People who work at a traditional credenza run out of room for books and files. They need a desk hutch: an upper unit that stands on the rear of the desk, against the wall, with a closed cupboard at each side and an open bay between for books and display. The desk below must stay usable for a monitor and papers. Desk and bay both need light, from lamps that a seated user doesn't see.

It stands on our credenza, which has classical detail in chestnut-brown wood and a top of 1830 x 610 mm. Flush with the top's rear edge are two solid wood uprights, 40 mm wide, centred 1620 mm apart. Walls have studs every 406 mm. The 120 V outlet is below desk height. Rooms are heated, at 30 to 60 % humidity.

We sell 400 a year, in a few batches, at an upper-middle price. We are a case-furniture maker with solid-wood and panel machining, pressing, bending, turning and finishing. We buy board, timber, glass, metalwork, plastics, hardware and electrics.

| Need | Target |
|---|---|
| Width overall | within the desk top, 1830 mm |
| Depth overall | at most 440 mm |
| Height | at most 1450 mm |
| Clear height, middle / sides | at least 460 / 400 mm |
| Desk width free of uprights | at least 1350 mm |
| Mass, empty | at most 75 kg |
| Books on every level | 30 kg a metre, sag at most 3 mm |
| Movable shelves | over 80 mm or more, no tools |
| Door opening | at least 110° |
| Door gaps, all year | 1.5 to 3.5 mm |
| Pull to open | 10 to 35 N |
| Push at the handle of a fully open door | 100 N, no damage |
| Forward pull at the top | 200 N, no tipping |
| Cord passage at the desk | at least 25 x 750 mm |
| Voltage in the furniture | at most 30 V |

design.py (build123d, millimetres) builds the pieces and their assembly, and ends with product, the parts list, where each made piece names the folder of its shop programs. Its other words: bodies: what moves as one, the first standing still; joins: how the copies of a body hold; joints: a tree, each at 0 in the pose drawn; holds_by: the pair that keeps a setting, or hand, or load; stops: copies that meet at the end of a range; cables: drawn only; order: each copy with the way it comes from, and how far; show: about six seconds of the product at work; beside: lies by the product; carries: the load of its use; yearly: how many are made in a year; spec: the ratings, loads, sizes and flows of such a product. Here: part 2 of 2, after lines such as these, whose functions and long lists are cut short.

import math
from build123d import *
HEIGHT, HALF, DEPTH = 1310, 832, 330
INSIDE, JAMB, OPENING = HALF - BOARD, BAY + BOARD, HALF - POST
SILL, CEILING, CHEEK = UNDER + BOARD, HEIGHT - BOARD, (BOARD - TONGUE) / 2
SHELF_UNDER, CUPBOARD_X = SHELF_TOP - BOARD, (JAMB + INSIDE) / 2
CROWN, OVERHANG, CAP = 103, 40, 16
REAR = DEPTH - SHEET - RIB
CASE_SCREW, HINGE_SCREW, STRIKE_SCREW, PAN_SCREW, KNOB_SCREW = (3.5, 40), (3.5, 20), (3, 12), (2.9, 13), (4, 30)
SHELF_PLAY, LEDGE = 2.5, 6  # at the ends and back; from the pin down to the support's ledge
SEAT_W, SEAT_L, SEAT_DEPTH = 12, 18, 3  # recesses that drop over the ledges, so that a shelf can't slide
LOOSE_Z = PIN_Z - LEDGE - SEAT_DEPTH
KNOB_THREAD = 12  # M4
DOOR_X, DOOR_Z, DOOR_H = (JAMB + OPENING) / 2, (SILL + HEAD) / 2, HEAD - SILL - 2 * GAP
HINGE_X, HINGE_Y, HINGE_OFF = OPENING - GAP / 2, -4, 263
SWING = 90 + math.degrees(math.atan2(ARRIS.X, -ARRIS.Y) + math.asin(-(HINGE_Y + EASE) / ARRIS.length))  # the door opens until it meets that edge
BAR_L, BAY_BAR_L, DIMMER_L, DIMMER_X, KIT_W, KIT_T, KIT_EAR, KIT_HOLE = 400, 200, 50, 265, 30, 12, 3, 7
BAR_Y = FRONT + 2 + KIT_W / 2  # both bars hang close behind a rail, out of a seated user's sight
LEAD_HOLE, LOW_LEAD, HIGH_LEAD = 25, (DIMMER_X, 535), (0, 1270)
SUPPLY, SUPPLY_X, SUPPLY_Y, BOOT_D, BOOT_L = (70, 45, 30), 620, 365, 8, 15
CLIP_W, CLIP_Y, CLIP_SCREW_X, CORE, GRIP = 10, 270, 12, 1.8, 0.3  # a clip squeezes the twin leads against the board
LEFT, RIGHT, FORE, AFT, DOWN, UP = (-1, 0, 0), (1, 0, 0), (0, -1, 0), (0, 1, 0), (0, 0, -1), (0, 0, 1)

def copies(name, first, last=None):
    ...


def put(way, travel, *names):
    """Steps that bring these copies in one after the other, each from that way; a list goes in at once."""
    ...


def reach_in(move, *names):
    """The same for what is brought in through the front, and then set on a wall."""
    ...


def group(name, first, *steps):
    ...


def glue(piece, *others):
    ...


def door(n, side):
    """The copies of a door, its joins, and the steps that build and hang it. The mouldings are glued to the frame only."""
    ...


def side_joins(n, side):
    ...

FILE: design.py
def cupboard_shelf(n):
    """It is tilted to pass the door opening."""
    s = 2 * n - 3
    tilt = {"at": [s * (JAMB + SHELF_PLAY), 0, LOOSE_Z + 30], "axis": [0, -s, 0], "angle": 35}
    return group(f"shelf {n}", f"Cupboard shelf-{n}", put(FORE, 20, f"Cupboard lipping-{n}")) + [{"put": [f"@shelf {n}"], "turn": tilt, "from": FORE, "travel": DEPTH + OVERHANG}]

def lead(apart, *through):
    """A twin lead: its plus core and its minus core."""
    # The leads come with the lamps and the supply and plug into the dimmer; the plugs are not drawn
    return [{"d": CORE, "finish": finish, "through": [["case", tuple(Vector(place) + Vector(apart) * s), way] for place, way in through]}
            for s, finish in ((1, "red plastic"), (-1, "black plastic"))]


def made(material, *names):
    return {name: {"folder": name.lower().replace(" ", "_"), "material": material, "finish": STAIN} for name in names}


def bought(name, material, finish, **grams):
    return {piece: {"bought": name, "material": material, "finish": finish, "grams": g} for piece, g in ((k.replace("_", " "), v) for k, v in grams.items())}


# Case and doors are stained and lacquered after gluing, the floating panels before; each piece lists its share of the coat, with glue faces masked
STAIN = "#704012 cherry"
DOORS = {"left door": door(1, "Left"), "right door": door(2, "Right")}
CENTRE_BEADS = copies("Centre bead", 1, 4) + copies("Low upright bead", 1, 2) + copies("High upright bead", 1, 2)
SUPPORTS = copies("Shelf support", 1, 12)
KIT_Y, KIT_Z, BEHIND, BOOT_X = BAR_Y + KIT_W / 2, SHELF_UNDER - KIT_T / 2, DEPTH + 8, SUPPLY_X - SUPPLY[0] / 2 - BOOT_L + 1
IN_X, OUT_X = DIMMER_X + 2.5, DIMMER_X - 2.5  # the supply's lead and the bay light's, side by side

product = {
    "name": "Desk hutch with two raised-panel doors",
    "yearly": 400,
    "pieces": {
        **made("plywood", "Left end", "Right end", "Left partition", "Right partition", "Top", "Floor", "Fixed shelf", "Bay shelf", "Cupboard shelf",
               "Head rail", "Centre back", "Left back", "Right back"),
        # Top rail, posts and door frames (hinge stiles, knob stiles and door rails) are quarter-sawn, to keep the doors' gaps
        **made("cherry", "Shelf rail", "Lower rail", "Inner stile", "Top rail", "Valance", "Left post", "Right post", "Plinth", "Pilaster", "Capital", "Collar",
               "Front crown", "Corner crown", "Left crown step", "Right crown step", "Left crown", "Right crown", "Short end moulding", "Long end moulding",
               "Bottom rail", "Mid rail", "Left side rail", "Right side rail", "Left muntin", "Right muntin", "Back stile",
               "Side bead", "Side upright bead", "Centre bead", "Low upright bead", "High upright bead", "Bay lipping", "Cupboard lipping", "Catch block",
               "Hinge stile", "Left knob stile", "Right knob stile", "Door rail", "Raised panel", "Short door moulding", "Long door moulding"),
        "Knob": {"bought": "round cabinet knob 35 x 28, M4, die-cast zinc, antique pewter", "material": "zinc", "finish": "#98948a steel", "grams": 60,
                 "threads": [{"male": False, "d": KNOB_SCREW[0], "pitch": 0.7, "from": [0, 0, 0], "to": [0, 0, KNOB_THREAD]}]},
        "Top screw": {"bought": "WOOD 3.5x40"}, "Back screw": {"bought": "WOOD 3.5x40"}, "Hinge screw": {"bought": "WOOD 3.5x20"}, "Post screw": {"bought": "WOOD 3.5x30"},
        "Strike screw": {"bought": "WOOD 3x12"}, "Catch screw": {"bought": "TAPPING 2.9x16"}, "Light screw": {"bought": "TAPPING 2.9x13"},
        "Knob screw": {"bought": "ISO7045 M4x30"}, "Anchor screw": {"bought": "TAPPING 4.2x19"}, "Wall screw": {"bought": "TAPPING 4.2x50"},
        **bought("large washer M4, ISO 7093, 4.3 x 12 x 1", "mild steel", "zinc steel", Knob_washer=0.8),
        **bought("split lock washer M4, DIN 127 B", "spring steel", "zinc steel", Lock_washer=0.2),  # drawn pressed flat and without its split
        **bought("wood dowel 6 x 25, beech, fluted", "beech", "beech", Dowel=0.5),
        **bought("cabinet butt hinge 60 x 40 x 1.5, loose pin, ball tips, antique finish", "zinc steel", "#57493a steel", Outer_leaf=20, Inner_leaf=15, Hinge_pin=6),
        **bought("magnetic cabinet catch 40 x 13, holds 3 kg", "ferrite magnet and steel poles in ABS", "brown plastic", Magnetic_catch=11),
        **bought("strike plate 30 x 12 for a magnetic catch", "mild steel", "zinc steel", Strike=3),
        **bought("angle shelf support, 5 mm pin, steel, 20 kg", "mild steel", "nickel", Shelf_support=5),
        **bought("LED light bar 12 V 6 W, 400 long", "PC", "white plastic", LED_task_light=110),
        **bought("LED light bar 12 V 3 W, 200 long", "PC", "white plastic", LED_bay_light=55),
        **bought("touch dimmer switch 12 V 3 A, three levels, two outlets", "ABS", "black plastic", Touch_dimmer=20),
        **bought("nylon screw-on clip for flat cable, 10 wide", "PA6", "black plastic", Cable_clip=1),
        **bought("open cable grommet for a 25 mm hole, flange 32, ribbed", "ABS", "black plastic", Grommet=2.8),
        # The supply sits in a wall socket, and is drawn lying behind the hutch
        **bought("plug-in power supply 120 V to 12 V, 1 A, 12 W, Class 2, fused, short-circuit proof", "PC-ABS V0", "black plastic", Power_supply=85),
        # On site each strap is turned up and takes a wall screw in a stud. Each plate moves down by two holes: two of its screws stay
        # in the hutch, and two go into the desk, 12 and 44 under its surface. They are drawn as shipped
        **bought("furniture anti-tip strap 250 x 20, an eyelet at each end", "nylon webbing", "black plastic", Wall_strap=8),
        **bought("mending plate 150 x 20 x 2, four holes", "mild steel", "zinc steel", Joining_plate=46),
    },
    # The hinge pins lift out to free the doors; they are listed with the case
    "bodies": {"case": [], **{name: d["copies"] for name, d in DOORS.items()}},
    "joins": side_joins(1, "Left") + side_joins(2, "Right") + [join for d in DOORS.values() for join in d["joins"]]
    + glue("Top rail-1", "Top-1", "Valance-1", "Front crown-1") + glue("Fixed shelf-1", "Shelf rail-1") + glue("Bay shelf-1", "Bay lipping-1")
    + glue("Centre back-1", "Bottom rail-1", "Head rail-1", "Mid rail-1", *CENTRE_BEADS, *copies("Grommet", 1, 2))
    # A loose shelf lifts out and its supports move to any of three heights; it is listed at the middle one only
    + [[("Bay shelf-1", "Cupboard shelf-1", "Cupboard shelf-2")[k // 4], pin, "rests"] for k, pin in enumerate(SUPPORTS)],
    # The magnet holds a door only when it is shut; open, it stays where it is left on its upright hinges
    "joints": [{"name": name, "type": "hinge", "on": "case", "moves": name, "at": [s * HINGE_X, HINGE_Y, DOOR_Z], "axis": [0, 0, s], "range": [0, SWING],
                "holds_by": [f"Strike-{n}", f"Magnetic catch-{n}"]} for name, n, s in zip(DOORS, (1, 2), (-1, 1))],
    "stops": [stop for n, name in enumerate(DOORS, 1) for stop in ({"joint": name, "at": 0, "between": [f"Strike-{n}", f"Magnetic catch-{n}"]},
                                                                    {"joint": name, "at": SWING, "between": [f"Hinge stile-{n}", f"Capital-{n}"]})],

    "cables": lead(RIGHT, ((BOOT_X, SUPPLY_Y, SUPPLY[2] / 2), LEFT), ((BOOT_X - 60, BEHIND, 100), UP), ((IN_X, BEHIND, LOW_LEAD[1] - 20), UP),
                   ((IN_X, DEPTH, LOW_LEAD[1]), FORE), ((IN_X, REAR, LOW_LEAD[1]), FORE), ((IN_X, CLIP_Y, SHELF_UNDER - CORE / 2), FORE), ((IN_X + 10, KIT_Y, KIT_Z), FORE))  # supply to dimmer
    + lead(UP, ((DIMMER_X - 18, KIT_Y, KIT_Z), AFT), ((BAR_L / 2 - 15, KIT_Y, KIT_Z), FORE))  # dimmer to task light
    + lead(RIGHT, ((OUT_X, KIT_Y, KIT_Z), AFT), ((OUT_X, CLIP_Y, SHELF_UNDER - CORE / 2), AFT), ((OUT_X, REAR, LOW_LEAD[1]), AFT), ((OUT_X, DEPTH, LOW_LEAD[1]), AFT),
           ((OUT_X, BEHIND, LOW_LEAD[1] + 20), UP), ((0, BEHIND, HIGH_LEAD[1] - 20), UP), ((0, DEPTH, HIGH_LEAD[1]), FORE), ((0, REAR, HIGH_LEAD[1]), FORE),
           ((0, CLIP_Y, CEILING - CORE / 2), FORE), ((0, KIT_Y, CEILING - KIT_T / 2), FORE)),  # dimmer to bay light
    # Case, shelves and doors are lacquered before their hardware and the lamps go on; no step says so
    "order": [{"put": ["Fixed shelf-1"]}] + put(LEFT, 20, "Left partition-1", "Floor-1") + put(RIGHT, 20, "Right partition-1", "Floor-2")
    + put(UP, 50, "Top-1", copies("Top screw", 1, 6)) + put(LEFT, 20, "Left end-1") + put(RIGHT, 20, "Right end-1")
    + put(FORE, 50, "Shelf rail-1", copies("Inner stile", 1, 2), copies("Lower rail", 1, 2), "Top rail-1", "Valance-1", ["Left post-1", "Right post-1"])
    + group("back", "Back stile-1", put(AFT, 30, "Back stile-2", ["Bottom rail-1", "Head rail-1"], ["Left muntin-1", "Right muntin-1"],
                                         ["Mid rail-1", "Left side rail-1", "Right side rail-1"], "Centre back-1", ["Left back-1", "Right back-1"]),
            put(FORE, 30, copies("Side bead", 1, 4) + CENTRE_BEADS[:4], copies("Side upright bead", 1, 4) + CENTRE_BEADS[4:]))
    + put(AFT, 50, "@back", copies("Back screw", 1, 18))
    + put(FORE, 70, copies("Dowel", 1, 12), copies("Plinth", 1, 2) + copies("Pilaster", 1, 2) + copies("Capital", 1, 2), copies("Collar", 1, 4),
          "Front crown-1", ["Left crown step-1", "Right crown step-1"], copies("Corner crown", 1, 2))
    + put(LEFT, 50, "Left crown-1", copies("Short end moulding", 1, 2), copies("Long end moulding", 1, 2))
    + put(RIGHT, 50, "Right crown-1", copies("Short end moulding", 3, 4), copies("Long end moulding", 3, 4))
    + reach_in((-80, 0, 0), "Catch block-1", "Magnetic catch-1", copies("Catch screw", 1, 2), SUPPORTS[2:4] + SUPPORTS[6:8] + SUPPORTS[10:])
    + reach_in((80, 0, 0), "Catch block-2", "Magnetic catch-2", copies("Catch screw", 3, 4), SUPPORTS[:2] + SUPPORTS[4:6] + SUPPORTS[8:10])
    + put(AFT, 50, copies("Grommet", 1, 2))
    + reach_in((0, 0, -200), ["LED task light-1", "Touch dimmer-1", "LED bay light-1", *copies("Cable clip", 1, 2)], copies("Light screw", 1, 8))
    + put(AFT, 50, "Power supply-1", copies("Wall strap", 1, 2) + copies("Joining plate", 1, 2), copies("Anchor screw", 1, 10), copies("Wall screw", 1, 2))
    + group("bay shelf", "Bay shelf-1", put(FORE, 20, "Bay lipping-1")) + reach_in((0, 0, 2 * SEAT_DEPTH), "@bay shelf") + cupboard_shelf(1) + cupboard_shelf(2)
    + [step for d in DOORS.values() for step in d["steps"]],
    "beside": copies("Wall screw", 1, 2),
    "show": [{"light": True, "seconds": 1}, {"move": {"left door": 105}, "seconds": 1.5}, {"move": {"right door": 105}, "seconds": 1.5},
             {"move": {"left door": 0, "right door": 0}, "seconds": 2}],
    "carries": [{"on": [shelf], "newtons": newtons} for shelf, newtons in (("Bay shelf-1", 200), ("Fixed shelf-1", 200), ("Cupboard shelf-1", 135),
                                                                          ("Cupboard shelf-2", 135), ("Floor-1", 135), ("Floor-2", 135))],  # 30 kg a metre
    "spec": {"size": [2 * (HALF + OVERHANG), None, HEIGHT], "volts": 12, "watts": 9, "loads": [{"joint": name, "newtons": 100} for name in DOORS]},
}
